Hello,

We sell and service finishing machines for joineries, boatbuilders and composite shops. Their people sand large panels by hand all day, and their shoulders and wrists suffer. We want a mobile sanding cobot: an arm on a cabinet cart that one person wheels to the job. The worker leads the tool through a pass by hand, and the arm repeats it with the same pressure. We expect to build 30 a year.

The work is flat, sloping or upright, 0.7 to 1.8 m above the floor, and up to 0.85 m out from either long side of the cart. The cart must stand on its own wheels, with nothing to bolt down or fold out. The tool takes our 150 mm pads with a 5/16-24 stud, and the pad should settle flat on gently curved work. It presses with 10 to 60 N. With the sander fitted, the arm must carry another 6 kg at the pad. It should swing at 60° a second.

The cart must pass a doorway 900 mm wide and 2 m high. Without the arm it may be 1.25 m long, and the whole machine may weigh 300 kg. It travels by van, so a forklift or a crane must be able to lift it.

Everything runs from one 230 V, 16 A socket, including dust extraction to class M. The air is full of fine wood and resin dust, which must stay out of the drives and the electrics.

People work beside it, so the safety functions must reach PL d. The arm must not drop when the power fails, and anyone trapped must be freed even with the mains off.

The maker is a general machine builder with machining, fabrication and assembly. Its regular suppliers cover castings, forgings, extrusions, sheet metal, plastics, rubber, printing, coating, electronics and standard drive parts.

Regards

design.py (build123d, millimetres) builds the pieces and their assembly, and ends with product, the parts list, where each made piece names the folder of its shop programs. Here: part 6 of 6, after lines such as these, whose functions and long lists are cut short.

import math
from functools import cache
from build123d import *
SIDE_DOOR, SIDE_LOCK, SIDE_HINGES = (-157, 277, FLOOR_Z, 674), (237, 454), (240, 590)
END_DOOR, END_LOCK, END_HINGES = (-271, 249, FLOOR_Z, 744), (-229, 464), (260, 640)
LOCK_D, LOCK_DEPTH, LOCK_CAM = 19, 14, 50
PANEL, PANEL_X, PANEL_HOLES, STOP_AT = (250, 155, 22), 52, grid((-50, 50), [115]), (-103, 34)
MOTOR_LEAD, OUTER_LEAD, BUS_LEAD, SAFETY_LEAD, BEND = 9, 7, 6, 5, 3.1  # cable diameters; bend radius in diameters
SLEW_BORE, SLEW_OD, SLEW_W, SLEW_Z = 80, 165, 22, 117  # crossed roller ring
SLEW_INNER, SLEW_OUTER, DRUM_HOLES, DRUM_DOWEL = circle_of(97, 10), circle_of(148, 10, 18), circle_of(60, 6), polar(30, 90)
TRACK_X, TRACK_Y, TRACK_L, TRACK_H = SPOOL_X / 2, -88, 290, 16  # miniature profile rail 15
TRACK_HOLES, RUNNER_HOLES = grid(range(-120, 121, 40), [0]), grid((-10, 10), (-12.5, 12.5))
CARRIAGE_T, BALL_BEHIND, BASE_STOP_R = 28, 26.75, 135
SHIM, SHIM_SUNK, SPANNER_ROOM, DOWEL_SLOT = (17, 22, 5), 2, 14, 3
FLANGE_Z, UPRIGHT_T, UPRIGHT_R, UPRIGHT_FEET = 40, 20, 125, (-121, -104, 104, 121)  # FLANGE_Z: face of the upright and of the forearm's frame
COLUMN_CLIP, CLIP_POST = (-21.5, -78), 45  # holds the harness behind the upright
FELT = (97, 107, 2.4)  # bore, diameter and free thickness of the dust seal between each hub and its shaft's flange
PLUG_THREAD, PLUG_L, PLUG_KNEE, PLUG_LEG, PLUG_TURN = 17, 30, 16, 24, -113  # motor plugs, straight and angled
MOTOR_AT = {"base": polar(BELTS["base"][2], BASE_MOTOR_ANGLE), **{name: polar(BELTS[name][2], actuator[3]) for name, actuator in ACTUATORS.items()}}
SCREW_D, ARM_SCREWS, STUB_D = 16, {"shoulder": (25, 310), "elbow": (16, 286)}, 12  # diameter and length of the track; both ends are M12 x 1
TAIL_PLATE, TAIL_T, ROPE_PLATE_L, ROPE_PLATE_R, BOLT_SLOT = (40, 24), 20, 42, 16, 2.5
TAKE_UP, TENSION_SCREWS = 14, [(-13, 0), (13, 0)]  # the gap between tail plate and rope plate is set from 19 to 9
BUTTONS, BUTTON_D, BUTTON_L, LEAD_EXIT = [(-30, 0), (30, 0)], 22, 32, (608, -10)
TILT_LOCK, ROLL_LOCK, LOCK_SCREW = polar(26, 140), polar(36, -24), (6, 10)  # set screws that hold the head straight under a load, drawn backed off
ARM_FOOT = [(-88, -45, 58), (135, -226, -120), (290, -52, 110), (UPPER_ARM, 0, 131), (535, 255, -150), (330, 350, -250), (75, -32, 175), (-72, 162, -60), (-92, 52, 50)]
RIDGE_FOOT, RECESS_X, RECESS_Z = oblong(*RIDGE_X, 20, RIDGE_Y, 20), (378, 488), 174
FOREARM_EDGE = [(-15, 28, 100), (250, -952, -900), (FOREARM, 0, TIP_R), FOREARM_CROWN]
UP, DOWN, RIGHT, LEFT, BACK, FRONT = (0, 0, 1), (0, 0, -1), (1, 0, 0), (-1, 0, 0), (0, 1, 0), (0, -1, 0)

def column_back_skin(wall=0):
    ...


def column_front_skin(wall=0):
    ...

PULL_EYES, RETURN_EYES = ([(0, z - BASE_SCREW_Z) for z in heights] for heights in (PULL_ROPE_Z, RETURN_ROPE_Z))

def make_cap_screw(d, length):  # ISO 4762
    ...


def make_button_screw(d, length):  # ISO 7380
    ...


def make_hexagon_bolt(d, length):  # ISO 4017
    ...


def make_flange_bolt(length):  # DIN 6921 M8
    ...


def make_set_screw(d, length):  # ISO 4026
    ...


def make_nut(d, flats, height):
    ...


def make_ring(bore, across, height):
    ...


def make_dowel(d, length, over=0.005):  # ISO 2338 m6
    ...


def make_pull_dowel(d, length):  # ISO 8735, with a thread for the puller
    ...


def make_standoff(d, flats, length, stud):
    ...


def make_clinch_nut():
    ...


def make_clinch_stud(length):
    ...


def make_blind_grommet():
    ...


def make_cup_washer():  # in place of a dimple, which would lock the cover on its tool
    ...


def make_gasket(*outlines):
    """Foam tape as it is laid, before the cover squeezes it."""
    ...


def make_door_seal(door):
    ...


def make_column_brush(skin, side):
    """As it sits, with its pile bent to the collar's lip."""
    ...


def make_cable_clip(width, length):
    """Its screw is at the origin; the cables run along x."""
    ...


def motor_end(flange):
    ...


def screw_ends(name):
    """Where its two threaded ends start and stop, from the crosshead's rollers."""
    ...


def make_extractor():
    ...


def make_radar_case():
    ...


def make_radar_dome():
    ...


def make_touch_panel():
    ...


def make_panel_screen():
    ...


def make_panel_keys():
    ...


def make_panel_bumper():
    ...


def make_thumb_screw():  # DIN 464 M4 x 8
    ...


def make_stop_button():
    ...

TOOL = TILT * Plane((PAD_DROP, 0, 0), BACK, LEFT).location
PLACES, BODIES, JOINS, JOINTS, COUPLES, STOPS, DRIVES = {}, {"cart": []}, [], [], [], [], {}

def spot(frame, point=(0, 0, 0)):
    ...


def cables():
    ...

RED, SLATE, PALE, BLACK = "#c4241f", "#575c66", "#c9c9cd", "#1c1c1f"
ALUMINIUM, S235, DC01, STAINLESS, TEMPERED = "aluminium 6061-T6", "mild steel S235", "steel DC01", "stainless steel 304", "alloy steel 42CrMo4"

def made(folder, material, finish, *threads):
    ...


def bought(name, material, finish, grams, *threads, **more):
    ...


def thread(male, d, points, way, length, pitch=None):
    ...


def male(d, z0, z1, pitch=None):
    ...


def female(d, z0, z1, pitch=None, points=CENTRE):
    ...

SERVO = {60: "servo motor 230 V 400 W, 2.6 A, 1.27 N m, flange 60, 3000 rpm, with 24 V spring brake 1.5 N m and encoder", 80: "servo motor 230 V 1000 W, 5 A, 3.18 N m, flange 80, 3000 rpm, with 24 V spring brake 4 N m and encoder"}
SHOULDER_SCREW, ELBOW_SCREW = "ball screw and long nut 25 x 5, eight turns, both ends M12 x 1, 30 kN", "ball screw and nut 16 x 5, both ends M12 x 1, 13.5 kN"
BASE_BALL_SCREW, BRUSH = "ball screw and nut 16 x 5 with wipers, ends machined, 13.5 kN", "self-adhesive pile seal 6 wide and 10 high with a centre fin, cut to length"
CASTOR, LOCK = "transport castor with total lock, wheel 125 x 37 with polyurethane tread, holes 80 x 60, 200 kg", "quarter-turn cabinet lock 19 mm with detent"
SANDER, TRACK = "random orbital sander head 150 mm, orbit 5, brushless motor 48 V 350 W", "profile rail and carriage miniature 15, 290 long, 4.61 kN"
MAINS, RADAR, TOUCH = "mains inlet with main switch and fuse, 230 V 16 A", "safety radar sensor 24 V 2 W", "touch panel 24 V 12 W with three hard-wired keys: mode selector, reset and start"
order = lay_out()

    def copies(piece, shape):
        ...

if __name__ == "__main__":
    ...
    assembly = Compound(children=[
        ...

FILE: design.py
        *copies("Cable clip", make_cable_clip(BUS_LEAD, 7)),  # Cable clip
        *copies("Blind grommet", make_blind_grommet()),  # Blind grommet
        *copies("Arm gasket", make_gasket(ARM_FOOT, RIDGE_FOOT)),  # Arm gasket
        *copies("Forearm gasket", make_gasket(FOREARM_EDGE)),  # Forearm gasket
        *copies("End door seal", make_door_seal(END_DOOR)),  # End door seal
        *copies("Side door seal", make_door_seal(SIDE_DOOR)),  # Side door seal
        *copies("Back brush", make_column_brush(column_back_skin(), 1)),  # Back brush
        *copies("Front brush", make_column_brush(column_front_skin(), -1)),  # Front brush
        *copies("Felt ring", make_ring(*FELT)),  # Felt ring
        *copies("Dust extractor", make_extractor()),  # Dust extractor
        *copies("Radar case", make_radar_case()),  # Radar case
        *copies("Radar dome", make_radar_dome()),  # Radar dome
        *copies("Touch panel", make_touch_panel()),  # Touch panel
        *copies("Panel screen", make_panel_screen()),  # Panel screen
        *copies("Panel keys", make_panel_keys()),  # Panel keys
        *copies("Panel bumper", make_panel_bumper()),  # Panel bumper
        *copies("Stop button", make_stop_button()),  # Stop button
        *copies("Clinch nut", make_clinch_nut()),  # Clinch nut
        *copies("Clinch stud", make_clinch_stud(35)),  # Clinch stud
        *copies("Short clinch stud", make_clinch_stud(20)),  # Short clinch stud
        *copies("Thumb screw", make_thumb_screw()),  # Thumb screw
        *copies("Nut M4", make_nut(4, 7, 3.2)),  # Nut M4
        *copies("Thin nut M6", make_nut(6, 10, 3)),  # Thin nut M6
        *copies("Thin nut M8", make_nut(8, 13, 4)),  # Thin nut M8
        *copies("Large washer M5", make_ring(5.3, 15, 1)),  # Large washer M5
        *copies("Cup washer", make_cup_washer()),  # Cup washer
        *copies("Button screw M3x12", make_button_screw(3, 12)),  # Button screw M3x12
        *copies("Button screw M4x6", make_button_screw(4, 6)),  # Button screw M4x6
        *copies("Button screw M4x8", make_button_screw(4, 8)),  # Button screw M4x8
        *copies("Button screw M4x12", make_button_screw(4, 12)),  # Button screw M4x12
        *copies("Button screw M4x25", make_button_screw(4, 25)),  # Button screw M4x25
        *copies("Button screw M4x30", make_button_screw(4, 30)),  # Button screw M4x30
        *copies("Button screw M4x35", make_button_screw(4, 35)),  # Button screw M4x35
        *copies("Button screw M5x8", make_button_screw(5, 8)),  # Button screw M5x8
        *copies("Button screw M5x12", make_button_screw(5, 12)),  # Button screw M5x12
        *copies("Button screw M6x16", make_button_screw(6, 16)),  # Button screw M6x16
        *copies("Button screw M6x35", make_button_screw(6, 35)),  # Button screw M6x35
        *copies("Button screw M8x25", make_button_screw(8, 25)),  # Button screw M8x25
        *copies("Button screw M8x35", make_button_screw(8, 35)),  # Button screw M8x35
        *copies("Cap screw M2x6", make_cap_screw(2, 6)),  # Cap screw M2x6
        *copies("Cap screw M3x6", make_cap_screw(3, 6)),  # Cap screw M3x6
        *copies("Cap screw M3x10", make_cap_screw(3, 10)),  # Cap screw M3x10
        *copies("Cap screw M3x12", make_cap_screw(3, 12)),  # Cap screw M3x12
        *copies("Cap screw M3x16", make_cap_screw(3, 16)),  # Cap screw M3x16
        *copies("Cap screw M3x20", make_cap_screw(3, 20)),  # Cap screw M3x20
        *copies("Cap screw M3x40", make_cap_screw(3, 40)),  # Cap screw M3x40
        *copies("Cap screw M4x12", make_cap_screw(4, 12)),  # Cap screw M4x12
        *copies("Cap screw M4x20", make_cap_screw(4, 20)),  # Cap screw M4x20
        *copies("Cap screw M4x25", make_cap_screw(4, 25)),  # Cap screw M4x25
        *copies("Cap screw M4x30", make_cap_screw(4, 30)),  # Cap screw M4x30
        *copies("Cap screw M5x10", make_cap_screw(5, 10)),  # Cap screw M5x10
        *copies("Cap screw M5x12", make_cap_screw(5, 12)),  # Cap screw M5x12
        *copies("Cap screw M5x16", make_cap_screw(5, 16)),  # Cap screw M5x16
        *copies("Cap screw M5x20", make_cap_screw(5, 20)),  # Cap screw M5x20
        *copies("Cap screw M5x25", make_cap_screw(5, 25)),  # Cap screw M5x25
        *copies("Cap screw M5x40", make_cap_screw(5, 40)),  # Cap screw M5x40
        *copies("Cap screw M6x16", make_cap_screw(6, 16)),  # Cap screw M6x16
        *copies("Cap screw M6x20", make_cap_screw(6, 20)),  # Cap screw M6x20
        *copies("Cap screw M6x25", make_cap_screw(6, 25)),  # Cap screw M6x25
        *copies("Cap screw M6x40", make_cap_screw(6, 40)),  # Cap screw M6x40
        *copies("Cap screw M8x16", make_cap_screw(8, 16)),  # Cap screw M8x16
        *copies("Cap screw M8x25", make_cap_screw(8, 25)),  # Cap screw M8x25
        *copies("Cap screw M8x30", make_cap_screw(8, 30)),  # Cap screw M8x30
        *copies("Cap screw M8x45", make_cap_screw(8, 45)),  # Cap screw M8x45
        *copies("Cap screw M10x30", make_cap_screw(10, 30)),  # Cap screw M10x30
        *copies("Cap screw M10x60", make_cap_screw(10, 60)),  # Cap screw M10x60
        *copies("Cap screw M10x120", make_cap_screw(10, 120)),  # Cap screw M10x120
        *copies("Dowel 4x14", make_dowel(4, 14)),  # Dowel 4x14
        *copies("Dowel 5x20", make_dowel(5, 20)),  # Dowel 5x20
        *copies("Dowel 6x10", make_dowel(6, 10)),  # Dowel 6x10
        *copies("Dowel 6x12", make_dowel(6, 12)),  # Dowel 6x12
        *copies("Dowel 6x20", make_dowel(6, 20)),  # Dowel 6x20
        *copies("Pull dowel 6x20", make_pull_dowel(6, 20)),  # Pull dowel 6x20
        *copies("Dowel 8x20", make_dowel(8, 20)),  # Dowel 8x20
        *copies("Dowel 8x30", make_dowel(8, 30)),  # Dowel 8x30
        *copies("Hexagon bolt M5x8", make_hexagon_bolt(5, 8)),  # Hexagon bolt M5x8
        *copies("Hexagon bolt M8x12", make_hexagon_bolt(8, 12)),  # Hexagon bolt M8x12
        *copies("Flange bolt M8x45", make_flange_bolt(45)),  # Flange bolt M8x45
        *copies("Set screw M4x5", make_set_screw(4, 5)),  # Set screw M4x5
        *copies("Set screw M4x8", make_set_screw(4, 8)),  # Set screw M4x8
        *copies("Set screw M5x10", make_set_screw(5, 10)),  # Set screw M5x10
        *copies("Set screw M6x10", make_set_screw(6, 10)),  # Set screw M6x10
        *copies("Set screw M10x10", make_set_screw(10, 10)),  # Set screw M10x10
        *copies("Set screw M12x8", make_set_screw(12, 8)),  # Set screw M12x8
        *copies("Locking screw", make_set_screw(*LOCK_SCREW)),  # Locking screw
        *copies("Standoff M3x10", make_standoff(3, 5.5, 10, 4)),  # Standoff M3x10
        *copies("Standoff M4x20", make_standoff(4, 7, 20, 8)),  # Standoff M4x20
        *copies("Standoff M4x45", make_standoff(4, 7, CLIP_POST, 8)),  # Standoff M4x45
        *copies("Standoff M6x10", make_standoff(6, 10, 10, 10)),  # Standoff M6x10
        *copies("Standoff M6x55", make_standoff(6, 10, 55, 12)),  # Standoff M6x55
        *copies("Standoff M6x65", make_standoff(6, 10, 65, 10)),  # Standoff M6x65
    ])

    product = {
        "name": "Mobile sanding cobot on a cabinet cart",
        "yearly": 30,
        "pieces": {
            "Floor": made("floor", S235, SLATE + " paint"),
            "Fork pocket": made("fork_pocket", S235, SLATE + " paint"),
            "Frame post": made("frame_post", S235, SLATE + " paint"),
            "Long beam": made("long_beam", S235, SLATE + " paint"),
            "Cross beam": made("cross_beam", S235, SLATE + " paint"),
            "Arm seat": made("arm_seat", S235, SLATE + " paint"),
            "Ballast plate": made("ballast_plate", S235, SLATE + " paint"),
            "Door stiffener": made("door_stiffener", S235, SLATE + " paint"),
            "Deck": made("deck", S235, SLATE + " paint"),
            "Service panel": made("service_panel", S235, SLATE + " paint"),
            "Beam sleeve": made("beam_sleeve", S235, SLATE + " paint"),
            "Near skin": made("near_skin", DC01, SLATE + " paint"),
            "Side grille": made("side_grille", DC01, SLATE + " paint"),
            "Filter frame": made("filter_frame", "ABS", BLACK + " plastic"),
            "Fan plate": made("fan_plate", "aluminium 5052-H32", "aluminium"),
            "Far skin": made("far_skin", DC01, SLATE + " paint"),
            "Rear skin": made("rear_skin", DC01, SLATE + " paint"),
            "Rear hatch": made("rear_hatch", DC01, SLATE + " paint"),
            "Bay hood": made("bay_hood", DC01, SLATE + " paint"),
            "Near bay side": made("near_bay_side", DC01, SLATE + " paint"),
            "Far bay side": made("far_bay_side", DC01, SLATE + " paint"),
            "Side door": made("side_door", DC01, PALE + " paint"),
            "End door": made("end_door", DC01, PALE + " paint"),
            "Mat pocket": made("mat_pocket", DC01, PALE + " paint"),
            "Side door frame": made("side_door_frame", DC01, SLATE + " paint"),
            "End door frame": made("end_door_frame", DC01, SLATE + " paint"),
            "Elbow guard": made("elbow_guard", "aluminium 5052-H32", "aluminium"),
            "Name plate": made("name_plate", "aluminium 5052-H32", "aluminium"),
            "Backplate": made("backplate", "galvanised steel DX51D", "zinc steel"),
            "Rail bar": made("rail_bar", STAINLESS, "stainless steel"),
            "Left rail": made("left_rail", STAINLESS, "stainless steel"),
            "Right rail": made("right_rail", STAINLESS, "stainless steel"),
            "Rail foot": made("rail_foot", STAINLESS, "stainless steel"),
            "Eye post": made("eye_post", STAINLESS, "stainless steel"),
            "Console": made("console", STAINLESS, "stainless steel"),
            "Console back": made("console_back", STAINLESS, "stainless steel"),
            "Console lid": made("console_lid", STAINLESS, "stainless steel"),
            "Radar stand": made("radar_stand", STAINLESS, "stainless steel"),
            "Stand back": made("stand_back", STAINLESS, "stainless steel"),
            "Panel cradle": made("panel_cradle", STAINLESS, "stainless steel"),
            "Swivel spacer": made("swivel_spacer", STAINLESS, "stainless steel"),
            "Stop ring": made("stop_ring", STAINLESS, "stainless steel"),
            "Near shroud": made("near_shroud", "ABS", SLATE + " plastic"),
            "Far shroud": made("far_shroud", "ABS", SLATE + " plastic"),
            "Rear shroud": made("rear_shroud", "ABS", SLATE + " plastic"),
            "Collar lip": made("collar_lip", "aluminium 5052-H32", SLATE + " paint"),
            "Shoulder cowl": made("shoulder_cowl", "ABS", SLATE + " plastic"),
            "Shroud panel": made("shroud_panel", "ABS", RED + " plastic"),
            "Column back": made("column_back", "ABS", RED + " plastic"),
            "Column front": made("column_front", "ABS", RED + " plastic"),
            "Arm cover": made("arm_cover", "ABS", RED + " plastic"),
            "Forearm cover": made("forearm_cover", "ABS", RED + " plastic"),
            "Encoder board": made("encoder_board", "FR4", "green plastic"),
            "Forearm board": made("forearm_board", "FR4", "green plastic"),
            "Shim ring": bought("spacer ring 17 x 22 x 5", "steel", "bright steel", 6),
            "Joint spacer": made("joint_spacer", ALUMINIUM, "aluminium"),
            "Spool spacer": made("spool_spacer", ALUMINIUM, "aluminium"),
            "Sleeve spacer": made("sleeve_spacer", ALUMINIUM, "aluminium"),
            "Tip cap": made("tip_cap", "resin", "#66768a paint"),
            "Legend plate": made("legend_plate", "ABS", "white plastic"),
            "Shroud bracket": made("shroud_bracket", S235, "zinc steel"),
            "Column bracket": made("column_bracket", S235, "zinc steel"),
            "Socket bracket": made("socket_bracket", S235, "zinc steel"),
            "Bearing cap": made("bearing_cap", S235, "zinc steel"),
            "Base motor plate": made("base_motor_plate", S235, "zinc steel"),
            "Shoulder motor plate": made("shoulder_motor_plate", S235, "zinc steel"),
            "Elbow motor plate": made("elbow_motor_plate", S235, "zinc steel"),
            "Base plate": made("base_plate", ALUMINIUM, "aluminium"),
            "Upright": made("upright", ALUMINIUM, "aluminium", thread(False, 8, [(0, UPRIGHT_R - 1, FLANGE_Z - UPRIGHT_T / 2)], FRONT, 16)),
            "Arm frame": made("arm_frame", ALUMINIUM, "#45474c paint"),
            "Forearm frame": made("forearm_frame", ALUMINIUM, "#666c78 paint"),
            "Pillar": made("pillar", ALUMINIUM, "aluminium"),
            "Bearing bridge": made("bearing_bridge", ALUMINIUM, "aluminium"),
            "Drive roof": made("drive_roof", "aluminium 5052-H32", "aluminium"),
            "Base drum": made("base_drum", ALUMINIUM, "aluminium"),
            "Ball keeper": made("ball_keeper", "steel C45", "blackened steel"),
            "Return spool": made("return_spool", ALUMINIUM, "aluminium"),
            "Thrust block": made("thrust_block", ALUMINIUM, "aluminium"),
            "End block": made("end_block", ALUMINIUM, "aluminium"),
            "Nut carriage": made("nut_carriage", ALUMINIUM, "aluminium", female(6, SPANNER_ROOM - CARRIAGE_T / 2, CARRIAGE_T / 2, points=PULL_EYES)),
            "Turntable": made("turntable", ALUMINIUM, "aluminium"),
            "Column rib": made("column_rib", ALUMINIUM, "aluminium"),
            "Joint hub": made("joint_hub", ALUMINIUM, "aluminium"),
            "Rope pulley": made("rope_pulley", ALUMINIUM, "aluminium"),
            "Button keeper": made("button_keeper", ALUMINIUM, "aluminium"),
            "Idler": made("idler", ALUMINIUM, "aluminium"),
            "Elbow ring": made("elbow_ring", ALUMINIUM, "aluminium"),
            "Shoulder nut block": made("shoulder_nut_block", ALUMINIUM, "aluminium"),
            "Elbow nut block": made("elbow_nut_block", ALUMINIUM, "aluminium"),
            "Tip flange": made("tip_flange", ALUMINIUM, "aluminium"),
            "Tip clamp": made("tip_clamp", ALUMINIUM, "aluminium"),
            "Tip core": made("tip_core", ALUMINIUM, "aluminium"),
            "Roll hub": made("roll_hub", ALUMINIUM, "aluminium"),
            "Roll spindle": made("roll_spindle", ALUMINIUM, "aluminium"),
            "Knuckle": made("knuckle", ALUMINIUM, "aluminium"),
            "Tool ring": made("tool_ring", ALUMINIUM, "aluminium"),
            "Arm spine": made("arm_spine", ALUMINIUM, "aluminium"),
            "Spine wedge": made("spine_wedge", "steel C45", "blackened steel"),
            "Nut bar": made("nut_bar", ALUMINIUM, "aluminium"),
            "Forearm spine": made("forearm_spine", ALUMINIUM, "aluminium"),
            "Roller guide": made("roller_guide", ALUMINIUM, "aluminium"),
            "Cheek": made("cheek", ALUMINIUM, "#45474c paint"),
            "Spool axle": made("spool_axle", "steel C45", "blackened steel"),
            "Post collar": made("post_collar", ALUMINIUM, BLACK + " paint"),
            "Hose post": made("hose_post", "steel C45", BLACK + " paint", male(8, -14, -3)),
            "Joint shaft": made("joint_shaft", TEMPERED, "bright steel"),
            "Nut sleeve": made("nut_sleeve", "steel C45", "blackened steel"),
            "Large nut sleeve": made("large_nut_sleeve", "steel C45", "blackened steel"),
            "Crosshead": made("crosshead", TEMPERED, "blackened steel"),
            "Rope rocker": made("rope_rocker", TEMPERED, "blackened steel"),
            "Rocker cover": made("rocker_cover", S235, "zinc steel"),
            "Tail plate": made("tail_plate", "steel C45", "blackened steel", female(8, 0, TAIL_T, points=TENSION_SCREWS), female(STUB_D, 0, TAIL_T, 1)),
            "Rope plate": made("rope_plate", TEMPERED, "blackened steel"),
            "Tilt axle": made("tilt_axle", "stainless steel 303", "stainless steel"),
            "Drag ring": made("drag_ring", "stainless steel 303", "stainless steel"),
            "Wrist tube": made("wrist_tube", STAINLESS, "stainless steel"),
            "Hose bracket": made("hose_bracket", "acetal (POM)", BLACK + " plastic"),
            "Lead pod": made("lead_pod", "acetal (POM)", BLACK + " plastic"),
            "Encoder box": made("encoder_box", "acetal (POM)", BLACK + " plastic"),
            "Cheek cap": made("cheek_cap", ALUMINIUM, BLACK + " paint"),
            "Tilt shoe": made("tilt_shoe", "phenolic laminate", "#6b4a2b plastic"),
            "Roll shoe": made("roll_shoe", "phenolic laminate", "#6b4a2b plastic"),
            "Long cover post": made("long_cover_post", ALUMINIUM, "aluminium"),
            "Short cover post": made("short_cover_post", ALUMINIUM, "aluminium"),
            "Middle cover post": made("middle_cover_post", ALUMINIUM, "aluminium"),
            "Step cover post": made("step_cover_post", ALUMINIUM, "aluminium"),
            "Face cover post": made("face_cover_post", ALUMINIUM, "aluminium"),
            "Small motor": bought(SERVO[60], "aluminium", BLACK + " paint", 900),
            "Small rotor": bought(SERVO[60], "steel", "bright steel", 330),
            "Small brake": bought(SERVO[60], "steel", "grey steel", 380),
            "Small motor encoder": bought(SERVO[60], "PA6-GF30", BLACK + " plastic", 90, male(PLUG_THREAD, motor_end(60) - 4, motor_end(60) + 4, 1)),
            "Small motor pulley": bought("timing pulley HTD 5M, 20 teeth, 15 mm belt, bore 14, keyway", "steel", "bright steel", 115, thread(False, 4, [(0, 15, 8.5)], FRONT, 8.0)),
            "Elbow motor pulley": bought("timing pulley HTD 5M, 20 teeth, 21 between flanges, bore 14, keyway", "steel", "bright steel", 130, thread(False, 4, [(0, 15, 8.5)], FRONT, 8.0)),
            "Large motor": bought(SERVO[80], "aluminium", BLACK + " paint", 2200),
            "Large rotor": bought(SERVO[80], "steel", "bright steel", 800),
            "Large brake": bought(SERVO[80], "steel", "grey steel", 700),
            "Large motor encoder": bought(SERVO[80], "PA6-GF30", BLACK + " plastic", 120, male(PLUG_THREAD, motor_end(80) - 4, motor_end(80) + 4, 1)),
            "Large motor pulley": bought("timing pulley HTD 5M, 22 teeth, 21 between flanges, bore 19, keyway", "steel", "bright steel", 122, thread(False, 4, [(0, 15, 8.5)], FRONT, 5.5)),
            "Screw pulley": bought("timing pulley HTD 5M, 30 teeth, 15 mm belt, bore 10, keyway", "aluminium", "aluminium", 80, thread(False, 4, [(0, 15, 10)], FRONT, 10)),
            "Nut pulley": bought("timing pulley HTD 5M, 40 teeth, 20 wide, bore 28, six holes", "aluminium", "aluminium", 113),
            "Large nut pulley": bought("timing pulley HTD 5M, 44 teeth, 20 wide, bore 40, six holes", "aluminium", "aluminium", 109),
            "Base belt": bought("timing belt round-tooth 5 mm, 15 wide, endless, 300 long, 60 teeth", "rubber", "black rubber", 15, flexible=True),
            "Arm belt": bought("timing belt round-tooth 5 mm, 9 wide, endless, 330 long, 66 teeth", "rubber", "black rubber", 10, flexible=True),
            "Shoulder belt": bought("timing belt round-tooth 5 mm, 9 wide, endless, 350 long, 70 teeth", "rubber", "black rubber", 11, flexible=True),
            "Shoulder ball screw": bought(SHOULDER_SCREW, "bearing steel", "bright steel", 1130, *(male(STUB_D, *end, 1) for end in screw_ends("shoulder"))),
            "Large ball nut": bought(SHOULDER_SCREW, "bearing steel", "grey steel", 480),
            "Elbow ball screw": bought(ELBOW_SCREW, "bearing steel", "bright steel", 430, *(male(STUB_D, *end, 1) for end in screw_ends("elbow"))),
            "Ball nut": bought(ELBOW_SCREW, "bearing steel", "grey steel", 220),
            "Base ball screw": bought(BASE_BALL_SCREW, "bearing steel", "bright steel", 580, male(12, 0, 6.5, 1)),
            "Base ball nut": bought(BASE_BALL_SCREW, "bearing steel", "grey steel", 220),
            "Base rope tensioner": bought("hollow adjusting screw M6 x 30 for 3 mm rope", "stainless steel", "stainless steel", 5, male(6, -10, 20)),
            "Rope button": bought("swaged button stop for 5 mm rope", "steel", "zinc steel", 17),
            "Shank ball": bought("swaged ball end with single shank for 5 mm rope", "stainless steel", "stainless steel", 6),
            "Rope ball": bought("swaged ball end for 3 mm rope", "stainless steel", "stainless steel", 1.1),
            "Guide roller": bought("cam follower 16 x 6, stud M5", "bearing steel", "ground steel", 11, male(5, -6, 0)),
            "Guide rail": bought(TRACK, "bearing steel", "ground steel", 307),
            "Guide runner": bought(TRACK, "bearing steel", "ground steel", 59, female(3, TRACK_H - 4, TRACK_H, points=RUNNER_HOLES)),
            "Base bearing inner ring": bought("crossed roller bearing 80 x 165 x 22, both rings tapped, static 50.9 kN", "bearing steel", "ground steel", 1121, female(5, 0, SLEW_W, points=SLEW_INNER)),
            "Base bearing outer ring": bought("crossed roller bearing 80 x 165 x 22, both rings tapped, static 50.9 kN", "bearing steel", "ground steel", 1479, female(5, 0, SLEW_W, points=SLEW_OUTER)),
            "Joint bearing outer ring": bought("angular contact ball bearing 7012 2RS, sealed, 60 x 95 x 18, universally matched, light preload", "bearing steel", "ground steel", 254),
            "Joint bearing inner ring": bought("angular contact ball bearing 7012 2RS, sealed, 60 x 95 x 18, universally matched, light preload", "bearing steel", "ground steel", 156),
            "Nut bearing outer ring": bought("angular contact ball bearing 7007 B, 35 x 62 x 14, universally matched, light preload", "bearing steel", "ground steel", 95),
            "Nut bearing inner ring": bought("angular contact ball bearing 7007 B, 35 x 62 x 14, universally matched, light preload", "bearing steel", "ground steel", 58),
            "Idler bearing outer ring": bought("thin section bearing 80 x 100 x 10, radial, 15 kN", "bearing steel", "ground steel", 93),
            "Idler bearing inner ring": bought("thin section bearing 80 x 100 x 10, radial, 15 kN", "bearing steel", "ground steel", 57),
            "Swivel bearing outer ring": bought("thin section bearing 60 x 78 x 10, radial, sealed 2RS, 11.4 kN", "bearing steel", "ground steel", 65),
            "Swivel bearing inner ring": bought("thin section bearing 60 x 78 x 10, radial, sealed 2RS, 11.4 kN", "bearing steel", "ground steel", 40),
            "Thrust bearing outer ring": bought("double-row angular contact ball bearing 3201, 12 x 32 x 15.9", "bearing steel", "ground steel", 36),
            "Thrust bearing inner ring": bought("double-row angular contact ball bearing 3201, 12 x 32 x 15.9", "bearing steel", "ground steel", 22),
            "End bearing outer ring": {"bought": "BEARING 6000"},
            "End bearing inner ring": {"bought": "BEARING 6000"},
            "Spool bearing outer ring": {"bought": "BEARING 6203"},
            "Spool bearing inner ring": {"bought": "BEARING 6203"},
            "Roll bearing outer ring": bought("sealed ball bearing 6805 2RS, 25 x 37 x 7", "bearing steel", "ground steel", 13),
            "Roll bearing inner ring": bought("sealed ball bearing 6805 2RS, 25 x 37 x 7", "bearing steel", "ground steel", 9),
            "Tilt bearing outer ring": bought("sealed ball bearing 6902 2RS, 15 x 28 x 7", "bearing steel", "ground steel", 10),
            "Tilt bearing inner ring": bought("sealed ball bearing 6902 2RS, 15 x 28 x 7", "bearing steel", "ground steel", 6),
            "Shaft nut M60": bought("slotted shaft nut KMK12 with locking insert, M60 x 2", "steel", "bright steel", 165, female(60, 0, 11, 2)),
            "Shaft nut M35": bought("slotted shaft nut KMK7 with locking insert, M35 x 1.5", "steel", "bright steel", 70, female(35, 0, 9, 1.5)),
            "Shaft nut M12": bought("slotted shaft nut KM1, M12 x 1", "steel", "bright steel", 6, female(12, 0, 4, 1)),
            "Circlip 80": bought("shaft circlip DIN 471 80 x 2.5", "spring steel", "blackened steel", 28, flexible=True),
            "Circlip 60": bought("shaft circlip DIN 471 60 x 2", "spring steel", "blackened steel", 13, flexible=True),
            "Circlip 25": bought("shaft circlip DIN 471 25 x 1.2", "spring steel", "blackened steel", 2, flexible=True),
            "Key": bought("parallel key DIN 6885 A 18 x 11 x 63", "steel C45", "bright steel", 92),
            "Buffer": bought("polyurethane sleeve 16 x 28 x 18, 95 Shore A", "polyurethane", "#d9a520 plastic", 9),
            "Stop plug": bought("polyurethane round cord 7, 90 Shore A, cut 4 long", "polyurethane", "#d9a520 plastic", 0.2),
            "Disc springs": bought("stack of ten disc springs DIN 2093 A 8 x 4.2 x 0.4, free length 6, 210 N", "spring steel", "blackened steel", 1.1, flexible=True),
            "Large disc springs": bought("stack of eight disc springs DIN 2093 A 10 x 5.2 x 0.5, free length 6, 325 N", "spring steel", "blackened steel", 1.8, flexible=True),
            "Stop pin 35": bought("hardened dowel pin 16 m6 x 35, steel, ISO 8734", "bearing steel", "ground steel", 55),
            "Stop pin 40": bought("hardened dowel pin 16 m6 x 40, steel, ISO 8734", "bearing steel", "ground steel", 62),
            "Stop pin 45": bought("hardened dowel pin 16 m6 x 45, steel, ISO 8734", "bearing steel", "ground steel", 70),
            "Joint encoder ring": bought("magnetic encoder ring 102, bore 60, absolute", "aluminium", "grey steel", 170),
            "Base encoder ring": bought("magnetic encoder ring 200, bore 180, absolute, for bonding", "aluminium", "grey steel", 210),
            "Tip encoder ring": bought("magnetic encoder ring 102, bore 90, absolute, for bonding", "aluminium", "grey steel", 45),
            "Encoder reader": bought("magnetic encoder read head 24 V, absolute 18 bit", "aluminium", BLACK + " paint", 30),
            "Swivel encoder ring": bought("magnetic encoder ring 72, bore 60, absolute", "steel", "bright steel", 75, thread(False, 4, [(-36, 0, 4)], RIGHT, 6)),
            "Swivel reader": bought("magnetic encoder read head 5 V, absolute, PWM", "aluminium", BLACK + " paint", 9),
            "Encoder magnet": {"bought": "MAGNET 6x2.5"},
            "Sander": bought(SANDER, "aluminium", "chrome", 560),

            "Sander rotor": bought(SANDER, "steel", "bright steel", 325),
            "Sander spindle": bought(SANDER, "steel", "bright steel", 18, female(7.94, 14, 27, 1.058)),
            "Sanding pad": bought("hook-and-loop backing pad 150 mm, six holes, 5/16-24 stud", "polyurethane", RED + " plastic", 130, male(7.94, 14, 25, 1.058)),
            "Ring knob": bought("grip knob 20, stud M5 x 8", "PA6", BLACK + " plastic", 6, male(5, -8, 0)),
            "Hose holder": bought("conduit holder for 32 mm hose, stud M8", "PA6", BLACK + " plastic", 30, male(8, -16, 0)),
            "Hose strap": bought("rubber strap 20 wide, for a 32 mm hose and a lead", "rubber", "black rubber", 6, flexible=True),
            "Castor plate": bought(CASTOR, "zinc steel", "zinc steel", 304),
            "Castor fork": bought(CASTOR, "zinc steel", "zinc steel", 583),
            "Castor wheel": bought(CASTOR, "PA6", "#d8d2c2 plastic", 305),
            "Hinge pin": bought("lift-off weld-on hinge 10 x 50, lower half with pin", S235, SLATE + " paint", 17),
            "Hinge socket": bought("lift-off weld-on hinge 10 x 50, upper half", S235, SLATE + " paint", 12),
            "Lock case": bought(LOCK, "zinc", BLACK + " paint", 28, male(LOCK_D, -LOCK_DEPTH, 0, 1)),
            "Lock plug": bought(LOCK, "zinc", "chrome", 18, female(5, -LOCK_DEPTH - 3, 7 - LOCK_DEPTH)),
            "Latch handle": bought(LOCK, "PA6-GF30", BLACK + " plastic", 45, female(5, -LOCK_DEPTH - 3, 7 - LOCK_DEPTH)),
            "Lock cam": bought("cranked cam 50 for a quarter-turn lock", "steel", "zinc steel", 25),
            "Eye bolt": bought("eye bolt DIN580 M10, 230 kg, stainless A2", "stainless steel", "stainless steel", 110, male(10, -17, 0)),
            "Panel nut M12": bought("hex lock nut M12x1.5, 15 across flats, 2.8 high", "brass", "nickel", 2, female(12, 0, 2.8, 1.5)),
            "Panel nut M16": bought("hex lock nut M16x1.5, 19 across flats, 3 high", "brass", "nickel", 3, female(16, 0, 3, 1.5)),
            "Panel nut M19": bought("hex lock nut M19x1, 22 across flats, 2.5 high", "brass", "nickel", 3, female(19, 0, 2.5, 1)),
            "Panel nut M20": bought("hex lock nut M20x1.5, 24 across flats, 3 high", "brass", "nickel", 5, female(20, 0, 3, 1.5)),
            "Panel nut M22": bought("hex lock nut M22x1, 26 across flats, 3 high", "brass", "nickel", 5, female(22, 0, 3, 1)),
            "Panel nut M50": bought("hex lock nut M50x1.5, 60 across flats, 5 high", "brass", "nickel", 48, female(50, 0, 5, 1.5)),
            "Motor lead gland": bought("cable gland M20 x 1.5", "PA6", BLACK + " plastic", 12, male(20, -9, 0, 1.5)),
            "Lead gland": bought("cable gland M20 x 1.5", "PA6", BLACK + " plastic", 12, male(20, -9, 0, 1.5)),
            "Hose gland": bought("cable gland M50 x 1.5", "PA6", BLACK + " plastic", 75, male(50, -9, 0, 1.5)),
            "Wrist gland": bought("cable gland M12 x 1.5", "PA6", BLACK + " plastic", 4, male(12, -9, 0, 1.5)),
            "Deck grommet": bought("rubber cable grommet for a 12 mm hole", "rubber", "black rubber", 0.4, flexible=True),
            "Hose grommet": bought("rubber cable grommet for a 35 mm hole", "rubber", "black rubber", 1, flexible=True),
            "Exhaust grommet": bought("rubber grommet for a 67 mm hole", "rubber", "black rubber", 2, flexible=True),
            "Tube grommet": bought("rubber cable grommet for a 8 mm hole", "rubber", "black rubber", 0.25, flexible=True),
            "Lead bush": bought("rubber sealing bush for a 9 mm hole and a 4 mm lead", "rubber", "black rubber", 0.6, flexible=True),
            "Pod plug": bought("rubber blanking plug for a 8 mm hole", "rubber", "black rubber", 0.6, flexible=True),
            "Base connector": bought("hybrid motor connector M20, coding 1, socket and plug, 400 V 16 A", "zinc", "nickel", 90, male(20, -9, 0, 1.5)),
            "Elbow connector": bought("hybrid motor connector M20, coding 2, socket and plug, 400 V 16 A", "zinc", "nickel", 90, male(20, -9, 0, 1.5)),
            "Shoulder connector": bought("hybrid motor connector M20, coding 3, socket and plug, 400 V 16 A", "zinc", "nickel", 90, male(20, -9, 0, 1.5)),
            "Signal connector": bought("circular connector M12, A-coded, five poles, socket and plug, 60 V 4 A", "zinc", "nickel", 35, male(12, -9, 0, 1.5)),
            "Safety connector": bought("circular connector M16, keyed, twelve poles, socket and plug, 60 V 3 A", "zinc", "nickel", 60, male(16, -9, 0, 1.5)),
            "Extractor connector": bought("mains connector M20, two poles and earth, socket and plug, 250 V 16 A", "zinc", "nickel", 90, male(20, -9, 0, 1.5)),
            "Motor plug": bought("hybrid servo plug M17, keyed, straight, 630 V 14 A", "zinc", "nickel", 40, female(PLUG_THREAD, -4, 3, 1)),
            "Angled motor plug": bought("hybrid servo plug M17, keyed, angled, 630 V 14 A", "zinc", "nickel", 48, female(PLUG_THREAD, -4, 3, 1)),
            "Wrist connector": bought("circular connector M12, keyed, socket and plug", "zinc", "nickel", 22, male(12, -9, 0, 1)),
            "Lead plug": bought("inline plug and coupler, keyed, 60 V 10 A", "PA6", "#d9622b plastic", 35),
            "Blue button": bought("flush push button 22 mm, bezel 42, momentary, blue, 24 V", "stainless steel", "#2a7fd4 paint", 45, male(BUTTON_D, -BUTTON_L, 0, 1)),
            "Green button": bought("flush push button 22 mm, bezel 42, momentary, green, 24 V", "stainless steel", "#1f9d55 paint", 45, male(BUTTON_D, -BUTTON_L, 0, 1)),
            "Enabling button": bought("three-position enabling switch 22 mm, two channels and a spare contact, 24 V", "PA6", "#b9c2d0 plastic", 25, male(BUTTON_D, -BUTTON_L, 0, 1)),
            "Start button": bought("flush push button 22 mm, momentary, lit green, 24 V", "PA6", "#1f9d55 plastic", 22, male(BUTTON_D, -BUTTON_L, 0, 1)),
            "Release switch": bought("panel key switch 22 mm, four positions: off, base, shoulder, elbow; 24 V", "zinc", "chrome", 70, male(BUTTON_D, -BUTTON_L, 0, 1)),
            "Mains box": bought(MAINS, "PC V0", "white plastic", 260),
            "Main switch": bought(MAINS, "PC V0", BLACK + " plastic", 60),
            "Fan": bought("axial fan 120 x 120 x 25, 24 V 4 W", "PBT-GF30", BLACK + " plastic", 160),
            "Inlet mat": bought("filter mat ISO ePM10 50 %, 208 x 98, 15 thick", "polyester felt", "white rubber", 7, flexible=True),
            "Outlet mat": bought("filter mat ISO ePM10 50 %, 310 x 150, 15 thick", "polyester felt", "white rubber", 16, flexible=True),
            "Arm fan": bought("axial fan 80 x 80 x 25 with filter, 24 V 3 W", "PBT-GF30", BLACK + " plastic", 90),
            "Servo drive": bought("servo drive 230 V, 5.5 A, 16 A peak, with fuse, DC link terminals, brake chopper, safe torque off, safe stop 1, safe speed and torque limits, and safe brake output with a release input", "aluminium", "#30343a paint", 800),
            "Sander drive": bought("speed controller for a brushless motor, 48 V 10 A, with fuse", "aluminium", "#30343a paint", 400),
            "Computer": bought("fanless real-time computer 24 V 25 W", "aluminium", "aluminium", 1000),
            "Braking resistor": bought("braking resistor 50 ohm 100 W with thermal switch", "aluminium", "aluminium", 300),
            "Drive supply": bought("power supply 230 V to 48 V 10 A, enclosed", "aluminium", "zinc steel", 1300),
            "Mains filter": bought("mains filter 230 V 16 A", "aluminium", "zinc steel", 350),
            "Extractor relay": bought("installation relay 230 V 16 A, coil 24 V", "PA6 V0", "white plastic", 120),
            "Breaker": bought("circuit breaker 230 V 16 A with 30 mA residual current trip, two poles", "PA6 V0", "white plastic", 220),
            "Contactor": bought("safety contactor 230 V 25 A, coil 24 V", "PA6 V0", "#8a8f96 plastic", 400),
            "Logic supply": bought("power supply 230 V to 24 V 10 A, for the rail", "PA6 V0", "#3b5f8f plastic", 600),
            "Safety controller": bought("safety controller 24 V, two channels, with inputs for radars, stop, enabling, mode and reset, and delayed outputs", "PA6 V0", "#e6c229 plastic", 450),
            "Terminal row": bought("row of terminal blocks 6 mm2, 41 A", "PA6 V0", "#8a8f96 plastic", 150),
            "Fuse row": bought("row of six fuse terminal blocks 24 V with fuses, 1 to 4 A", "PA6 V0", "#8a8f96 plastic", 110),
            "Sander contactor": bought("safety contactor with mirror contact, two poles 48 V DC 16 A, coil 24 V", "PA6 V0", "#8a8f96 plastic", 280),
            "Motion monitor": bought("safe motion monitor 24 V, PL d, for four joint encoders and three drives, with safe tool speed, torque and zones", "PA6 V0", "#e6c229 plastic", 390),
            "Brake release unit": bought("brake release relay module 24 V, three outputs 1 A, hold-to-run", "PA6 V0", "#e6c229 plastic", 180),
            "Buffer battery": bought("buffer module 24 V 2 A for the rail, with charger, fuse and protected LiFePO4 cells 1.1 Ah", "PA6 V0", "#3b5f8f plastic", 520),
            "Mounting rail": bought("mounting rail EN 60715 35 x 7.5, 460 long", "steel", "zinc steel", 140),
            "Lower mounting rail": bought("mounting rail EN 60715 35 x 7.5, 300 long", "steel", "zinc steel", 91),
            "Earth lug": bought("crimp ring terminal M5, 1.5-2.5 mm2", "copper", "tin", 0.8),
            "Backplate earth lug": bought("crimp ring terminal M4, 1.5-2.5 mm2", "copper", "tin", 0.8),
            "Weld stud": bought("weld stud M5 x 10, ISO 13918 PT, steel 4.8, copper plated", S235, "copper plated steel", 1.5, male(5, 1, 10)),
            "Flange nut": bought("serrated flange nut DIN 6923 M5", "steel", "zinc steel", 1.8, female(5, 0, 5)),
            "Hard clinch nut": bought("self-clinching nut M4, hardened, for stainless sheet", "stainless steel", "stainless steel", 0.6, female(4, -0.9, 2)),
            "Hose cuff": bought("antistatic screw-on cuff for 32 mm hose, for a 24 mm spout", "rubber", "black rubber", 14, flexible=True),
            "Harness clip": bought("cable clip 9 x 21 for an M4 screw", "PA6", BLACK + " plastic", 1),
            "Column clip": bought("cable clip 9 x 32 for an M4 screw", "PA6", BLACK + " plastic", 2),
            "Cable clip": bought("cable clip 6 for an M4 screw", "PA6", BLACK + " plastic", 0.5),
            "Blind grommet": bought("rubber blind grommet for a 50 mm hole", "rubber", RED + " plastic", 5, flexible=True),
            "Arm gasket": bought("self-adhesive EPDM foam tape 5 x 3, cut to length", "EPDM foam", "black rubber", 5, flexible=True),
            "Forearm gasket": bought("self-adhesive EPDM foam tape 5 x 3, cut to length", "EPDM foam", "black rubber", 4.5, flexible=True),
            "End door seal": bought("self-adhesive EPDM foam tape 5 x 3, cut to length", "EPDM foam", "black rubber", 5, flexible=True),
            "Side door seal": bought("self-adhesive EPDM foam tape 5 x 3, cut to length", "EPDM foam", "black rubber", 4.5, flexible=True),
            "Back brush": bought(BRUSH, "PP fibre felt", "black rubber", 6, flexible=True),
            "Front brush": bought(BRUSH, "PP fibre felt", "black rubber", 6, flexible=True),
            "Felt ring": bought("self-adhesive wool felt ring 97 x 107 x 2.4", "felt", "#8a8f96 rubber", 1.2, flexible=True),
            "Dust extractor": bought("built-in dust extractor 230 V 1000 W, class M, with one exhaust spout 64 for working and cooling air", "PP", "#3b5f8f plastic", 6000),
            "Radar case": bought(RADAR, "PA6-GF30", BLACK + " plastic", 190),
            "Radar dome": bought(RADAR, "PC", "white plastic", 60),
            "Touch panel": bought(TOUCH, "PC-ABS", "#e4e4e0 plastic", 850, female(4, 0, 8, points=PANEL_HOLES), female(22, 4, PANEL[2], 1, [STOP_AT])),
            "Panel screen": bought(TOUCH, "glass", "#33363a paint", 180),
            "Panel keys": bought(TOUCH, "PC-ABS", BLACK + " plastic", 6),
            "Panel bumper": bought("self-adhesive rubber bumper 30 x 14 x 6", "rubber", "#2fb3a0 plastic", 3),
            "Stop button": bought("emergency stop button 22 mm, two NC contacts, 24 V", "PA6", "#e01818 plastic", 45, male(22, -16, 0, 1)),
            "Clinch nut": {"bought": "CLINCH M4"},
            "Clinch stud": {"bought": "STUD M4x35"},
            "Short clinch stud": {"bought": "STUD M4x20"},
            "Thumb screw": bought("knurled thumb screw DIN 464 M4 x 8", "steel", "zinc steel", 8, male(4, -8, 0)),
            "Nut M4": {"bought": "ISO4032 M4"},
            "Thin nut M6": {"bought": "ISO4035 M6"},
            "Thin nut M8": {"bought": "ISO4035 M8"},
            "Large washer M5": bought("large washer ISO 7093 M5, 5.3 x 15 x 1", "steel", "zinc steel", 1.2),
            "Cup washer": bought("finishing cup washer 26 for an M4 screw", "PA6", RED + " plastic", 1),
            "Button screw M3x12": {"bought": "ISO7380 M3x12"},
            "Button screw M4x6": {"bought": "ISO7380 M4x6"},
            "Button screw M4x8": {"bought": "ISO7380 M4x8"},
            "Button screw M4x12": {"bought": "ISO7380 M4x12"},
            "Button screw M4x25": {"bought": "ISO7380 M4x25"},
            "Button screw M4x30": {"bought": "ISO7380 M4x30"},
            "Button screw M4x35": {"bought": "ISO7380 M4x35"},
            "Button screw M5x8": {"bought": "ISO7380 M5x8"},
            "Button screw M5x12": {"bought": "ISO7380 M5x12"},
            "Button screw M6x16": {"bought": "ISO7380 M6x16"},
            "Button screw M6x35": {"bought": "ISO7380 M6x35"},
            "Button screw M8x25": {"bought": "ISO7380 M8x25"},
            "Button screw M8x35": {"bought": "ISO7380 M8x35"},
            "Cap screw M2x6": {"bought": "ISO4762 M2x6"},
            "Cap screw M3x6": {"bought": "ISO4762 M3x6"},
            "Cap screw M3x10": {"bought": "ISO4762 M3x10"},
            "Cap screw M3x12": {"bought": "ISO4762 M3x12"},
            "Cap screw M3x16": {"bought": "ISO4762 M3x16"},
            "Cap screw M3x20": {"bought": "ISO4762 M3x20"},
            "Cap screw M3x40": {"bought": "ISO4762 M3x40"},
            "Cap screw M4x12": {"bought": "ISO4762 M4x12"},
            "Cap screw M4x20": {"bought": "ISO4762 M4x20"},
            "Cap screw M4x25": {"bought": "ISO4762 M4x25"},
            "Cap screw M4x30": {"bought": "ISO4762 M4x30"},
            "Cap screw M5x10": {"bought": "ISO4762 M5x10"},
            "Cap screw M5x12": {"bought": "ISO4762 M5x12"},
            "Cap screw M5x16": {"bought": "ISO4762 M5x16"},
            "Cap screw M5x20": {"bought": "ISO4762 M5x20"},
            "Cap screw M5x25": {"bought": "ISO4762 M5x25"},
            "Cap screw M5x40": {"bought": "ISO4762 M5x40"},
            "Cap screw M6x16": {"bought": "ISO4762 M6x16"},
            "Cap screw M6x20": {"bought": "ISO4762 M6x20"},
            "Cap screw M6x25": {"bought": "ISO4762 M6x25"},
            "Cap screw M6x40": {"bought": "ISO4762 M6x40"},
            "Cap screw M8x16": {"bought": "ISO4762 M8x16"},
            "Cap screw M8x25": {"bought": "ISO4762 M8x25"},
            "Cap screw M8x30": {"bought": "ISO4762 M8x30"},
            "Cap screw M8x45": {"bought": "ISO4762 M8x45"},
            "Cap screw M10x30": {"bought": "ISO4762 M10x30"},
            "Cap screw M10x60": {"bought": "ISO4762 M10x60"},
            "Cap screw M10x120": {"bought": "ISO4762 M10x120"},
            "Dowel 4x14": {"bought": "ISO2338 4x14"},
            "Dowel 5x20": {"bought": "ISO2338 5x20"},
            "Dowel 6x10": {"bought": "ISO2338 6x10"},
            "Dowel 6x12": {"bought": "ISO2338 6x12"},
            "Dowel 6x20": {"bought": "ISO2338 6x20"},
            "Pull dowel 6x20": bought("dowel pin with inner thread ISO 8735, 6 m6 x 20", "steel", "ground steel", 4),
            "Dowel 8x20": {"bought": "ISO2338 8x20"},
            "Dowel 8x30": {"bought": "ISO2338 8x30"},
            "Hexagon bolt M5x8": {"bought": "ISO4017 M5x8"},
            "Hexagon bolt M8x12": {"bought": "ISO4017 M8x12"},
            "Flange bolt M8x45": bought("hex flange bolt M8 x 45, class 10.9, plain flange, fully threaded, DIN 6921", "steel", "zinc steel", 24, male(8, -45, 0)),
            "Set screw M4x5": {"bought": "ISO4026 M4x5"},
            "Set screw M4x8": {"bought": "ISO4026 M4x8"},
            "Set screw M5x10": {"bought": "ISO4026 M5x10"},
            "Set screw M6x10": {"bought": "ISO4026 M6x10"},
            "Set screw M10x10": {"bought": "ISO4026 M10x10"},
            "Set screw M12x8": {"bought": "ISO4026 M12x8"},
            "Locking screw": bought("set screw M6 x 10 with nylon patch", "steel", "blackened steel", 1.7, male(6, -10, 0)),
            "Standoff M3x10": bought("male-female hexagon standoff M3 x 10 + 4", "steel", "zinc steel", 2, male(3, -4, 0), female(3, 2.5, 10)),
            "Standoff M4x20": bought("male-female hexagon standoff M4 x 20 + 8", "steel", "zinc steel", 6, male(4, -8, 0), female(4, 10, 20)),
            "Standoff M4x45": bought("male-female hexagon standoff M4 x 45 + 8", "steel", "zinc steel", 14, male(4, -8, 0), female(4, 35, 45)),
            "Standoff M6x10": bought("male-female hexagon standoff M6 x 10 + 10", "steel", "zinc steel", 7, male(6, -10, 0), female(6, 2, 10)),
            "Standoff M6x55": bought("male-female hexagon standoff M6 x 55 + 12", "steel", "zinc steel", 35, male(6, -12, 0), female(6, 40, 55)),
            "Standoff M6x65": bought("male-female hexagon standoff M6 x 65 + 10", "steel", "zinc steel", 41, male(6, -10, 0), female(6, 50, 65)),
        },
        "bodies": BODIES, "joins": JOINS, "joints": JOINTS, "couples": COUPLES, "stops": STOPS, "order": order,
        "drives": [  # ratio = belt stage x pulley circumference / lead; 85 % of the motor's torque arrives; the drives limit the peak
            {"joint": "base", "by": DRIVES["base"], "rated": 90, "peak": 150, "speed": 60, "brake": True},  # 1.27 N m x 85
            {"joint": "shoulder", "by": DRIVES["shoulder"], "rated": 460, "peak": 480, "speed": 60, "brake": True},  # 3.18 N m x 176
            {"joint": "elbow", "by": DRIVES["elbow"], "rated": 185, "peak": 200, "speed": 90, "brake": True},  # 1.27 N m x 176
            {"joint": "orbit", "by": ["Sander-1", "Sander rotor-1"], "rated": 0.33, "peak": 0.6, "speed": 60000},
        ],
        "tools": [{"on": "Sander-1", "at": spot(TOOL), "payload_kg": 6}],  # 60 N of sanding force; with the 6 kg of wrist and sander, the forearm's end carries 12 kg
        # Supplies and what hangs on them:
        #   230 V 16 A: inlet with fuse, main switch, filter, breaker; on to the logic supply, and through the contactor to the extractor's relay and the terminal row.
        #     The terminal row feeds the drive supply and the three servo drives. These share one DC link, whose chopper in the shoulder's drive feeds the braking resistor;
        #     the resistor's thermal switch makes the safety controller open the contactor.
        #   Earth: from the inlet to studs of their own on the cabinet and the service panel, by straps to both doors, by the filter to the backplate, and by the motor cables to the arm.
        #   48 V 10 A, drive supply, through the sander's own contactor: the sander's drive (7 A, the lead beside the hose, with a plug near the sander).
        #   24 V 10 A, logic supply, through the fuse row: computer and touch panel 3 A, safety controller, motion monitor and radars 2 A, servo logic and brakes 4 A, cabinet fan 1 A, buffer battery 1 A,
        #     and 1 A for the signal cable, which feeds the joint encoders, the arm's fan and the forearm board.
        #   5 V 0.1 A, step-down converter on the forearm board: the two encoder boards and the swivel's reader, by the wrist lead.
        # Each servo drive feeds one motor, its brake and its encoder by one hybrid cable with a plug at the motor: 4 x 0.75 mm2 for 5 A at most, and two pairs.
        # The encoders of base, shoulder, elbow and tip, and the forearm board with its two buttons, reach the motion monitor by the signal cable, and the computer through it.
        # The computer sets the sander's speed and switches the extractor with it.
        # Both stop buttons, the four radars, the panel's keys and the forearm's enabling and start buttons go to the safety controller, which has a link to the computer.
        # On a stop the drives brake the arm to rest; then the brakes close, the torque comes off and the contactor opens, until the reset key is pressed.
        # The motion monitor checks each driven joint's encoder against its motor's, apart from the computer; if they differ or a limit is passed, the safety controller stops the arm.
        # In every mode it keeps tip joint and pad within 1.3 m of the cart's middle plane: with 6 kg on the pad, the centre of gravity then stays 90 mm inside the castors.
        # With the selector at teaching, the radars are muted, the sander's contactor is open, and the arm can be led by hand while the enabling button is held;
        #   the monitor then allows 250 mm/s at elbow and pad, and 100 N at the pad beyond what the arm's weight asks.
        # To free a person, with or without mains: the key switch in the rear wall picks one axis, and the battery lifts its brake while the enabling button is held.
        #   The drive shorts that motor's windings, so that the arm sinks slowly and one person can lift it by the forearm.
        "cables": cables(),
        "show": [
            {"move": {"base": -27, "shoulder": 1, "elbow": 3, "roll": 20, "tilt": -10, "swivel": -25}, "seconds": 1.2},
            {"move": {"base": 1, "shoulder": 4, "elbow": -6, "roll": 0, "tilt": -1, "swivel": 0, "orbit": 1800, "pad": -1620}, "seconds": 1, "steady": True},
            {"move": {"base": 27, "shoulder": 1, "elbow": 3, "roll": -15, "tilt": -13, "swivel": 25, "orbit": 3600, "pad": -3240}, "seconds": 1, "steady": True},
            {"move": {"base": 24, "shoulder": 2, "elbow": 9, "roll": -12, "tilt": -19, "orbit": 4320, "pad": -3888}, "seconds": 0.4, "steady": True},
            {"move": {"base": 0, "shoulder": 6, "elbow": 0, "roll": 2, "tilt": -9, "swivel": 0, "orbit": 6120, "pad": -5508}, "seconds": 1, "steady": True},
            {"move": {"base": -25, "shoulder": 2, "elbow": 9, "roll": 18, "tilt": -16, "swivel": -25, "orbit": 7920, "pad": -7128}, "seconds": 1, "steady": True},
            {"move": {"shoulder": 45, "elbow": -25, "orbit": 8280, "pad": -7560}, "seconds": 1.2},
            {"move": {"base": 0, "shoulder": 0, "elbow": 0, "roll": 0, "tilt": 0, "swivel": 0}, "seconds": 1.2},
        ],
        "spec": {"grams": 225000, "volts": 230, "watts": 3450},
    }
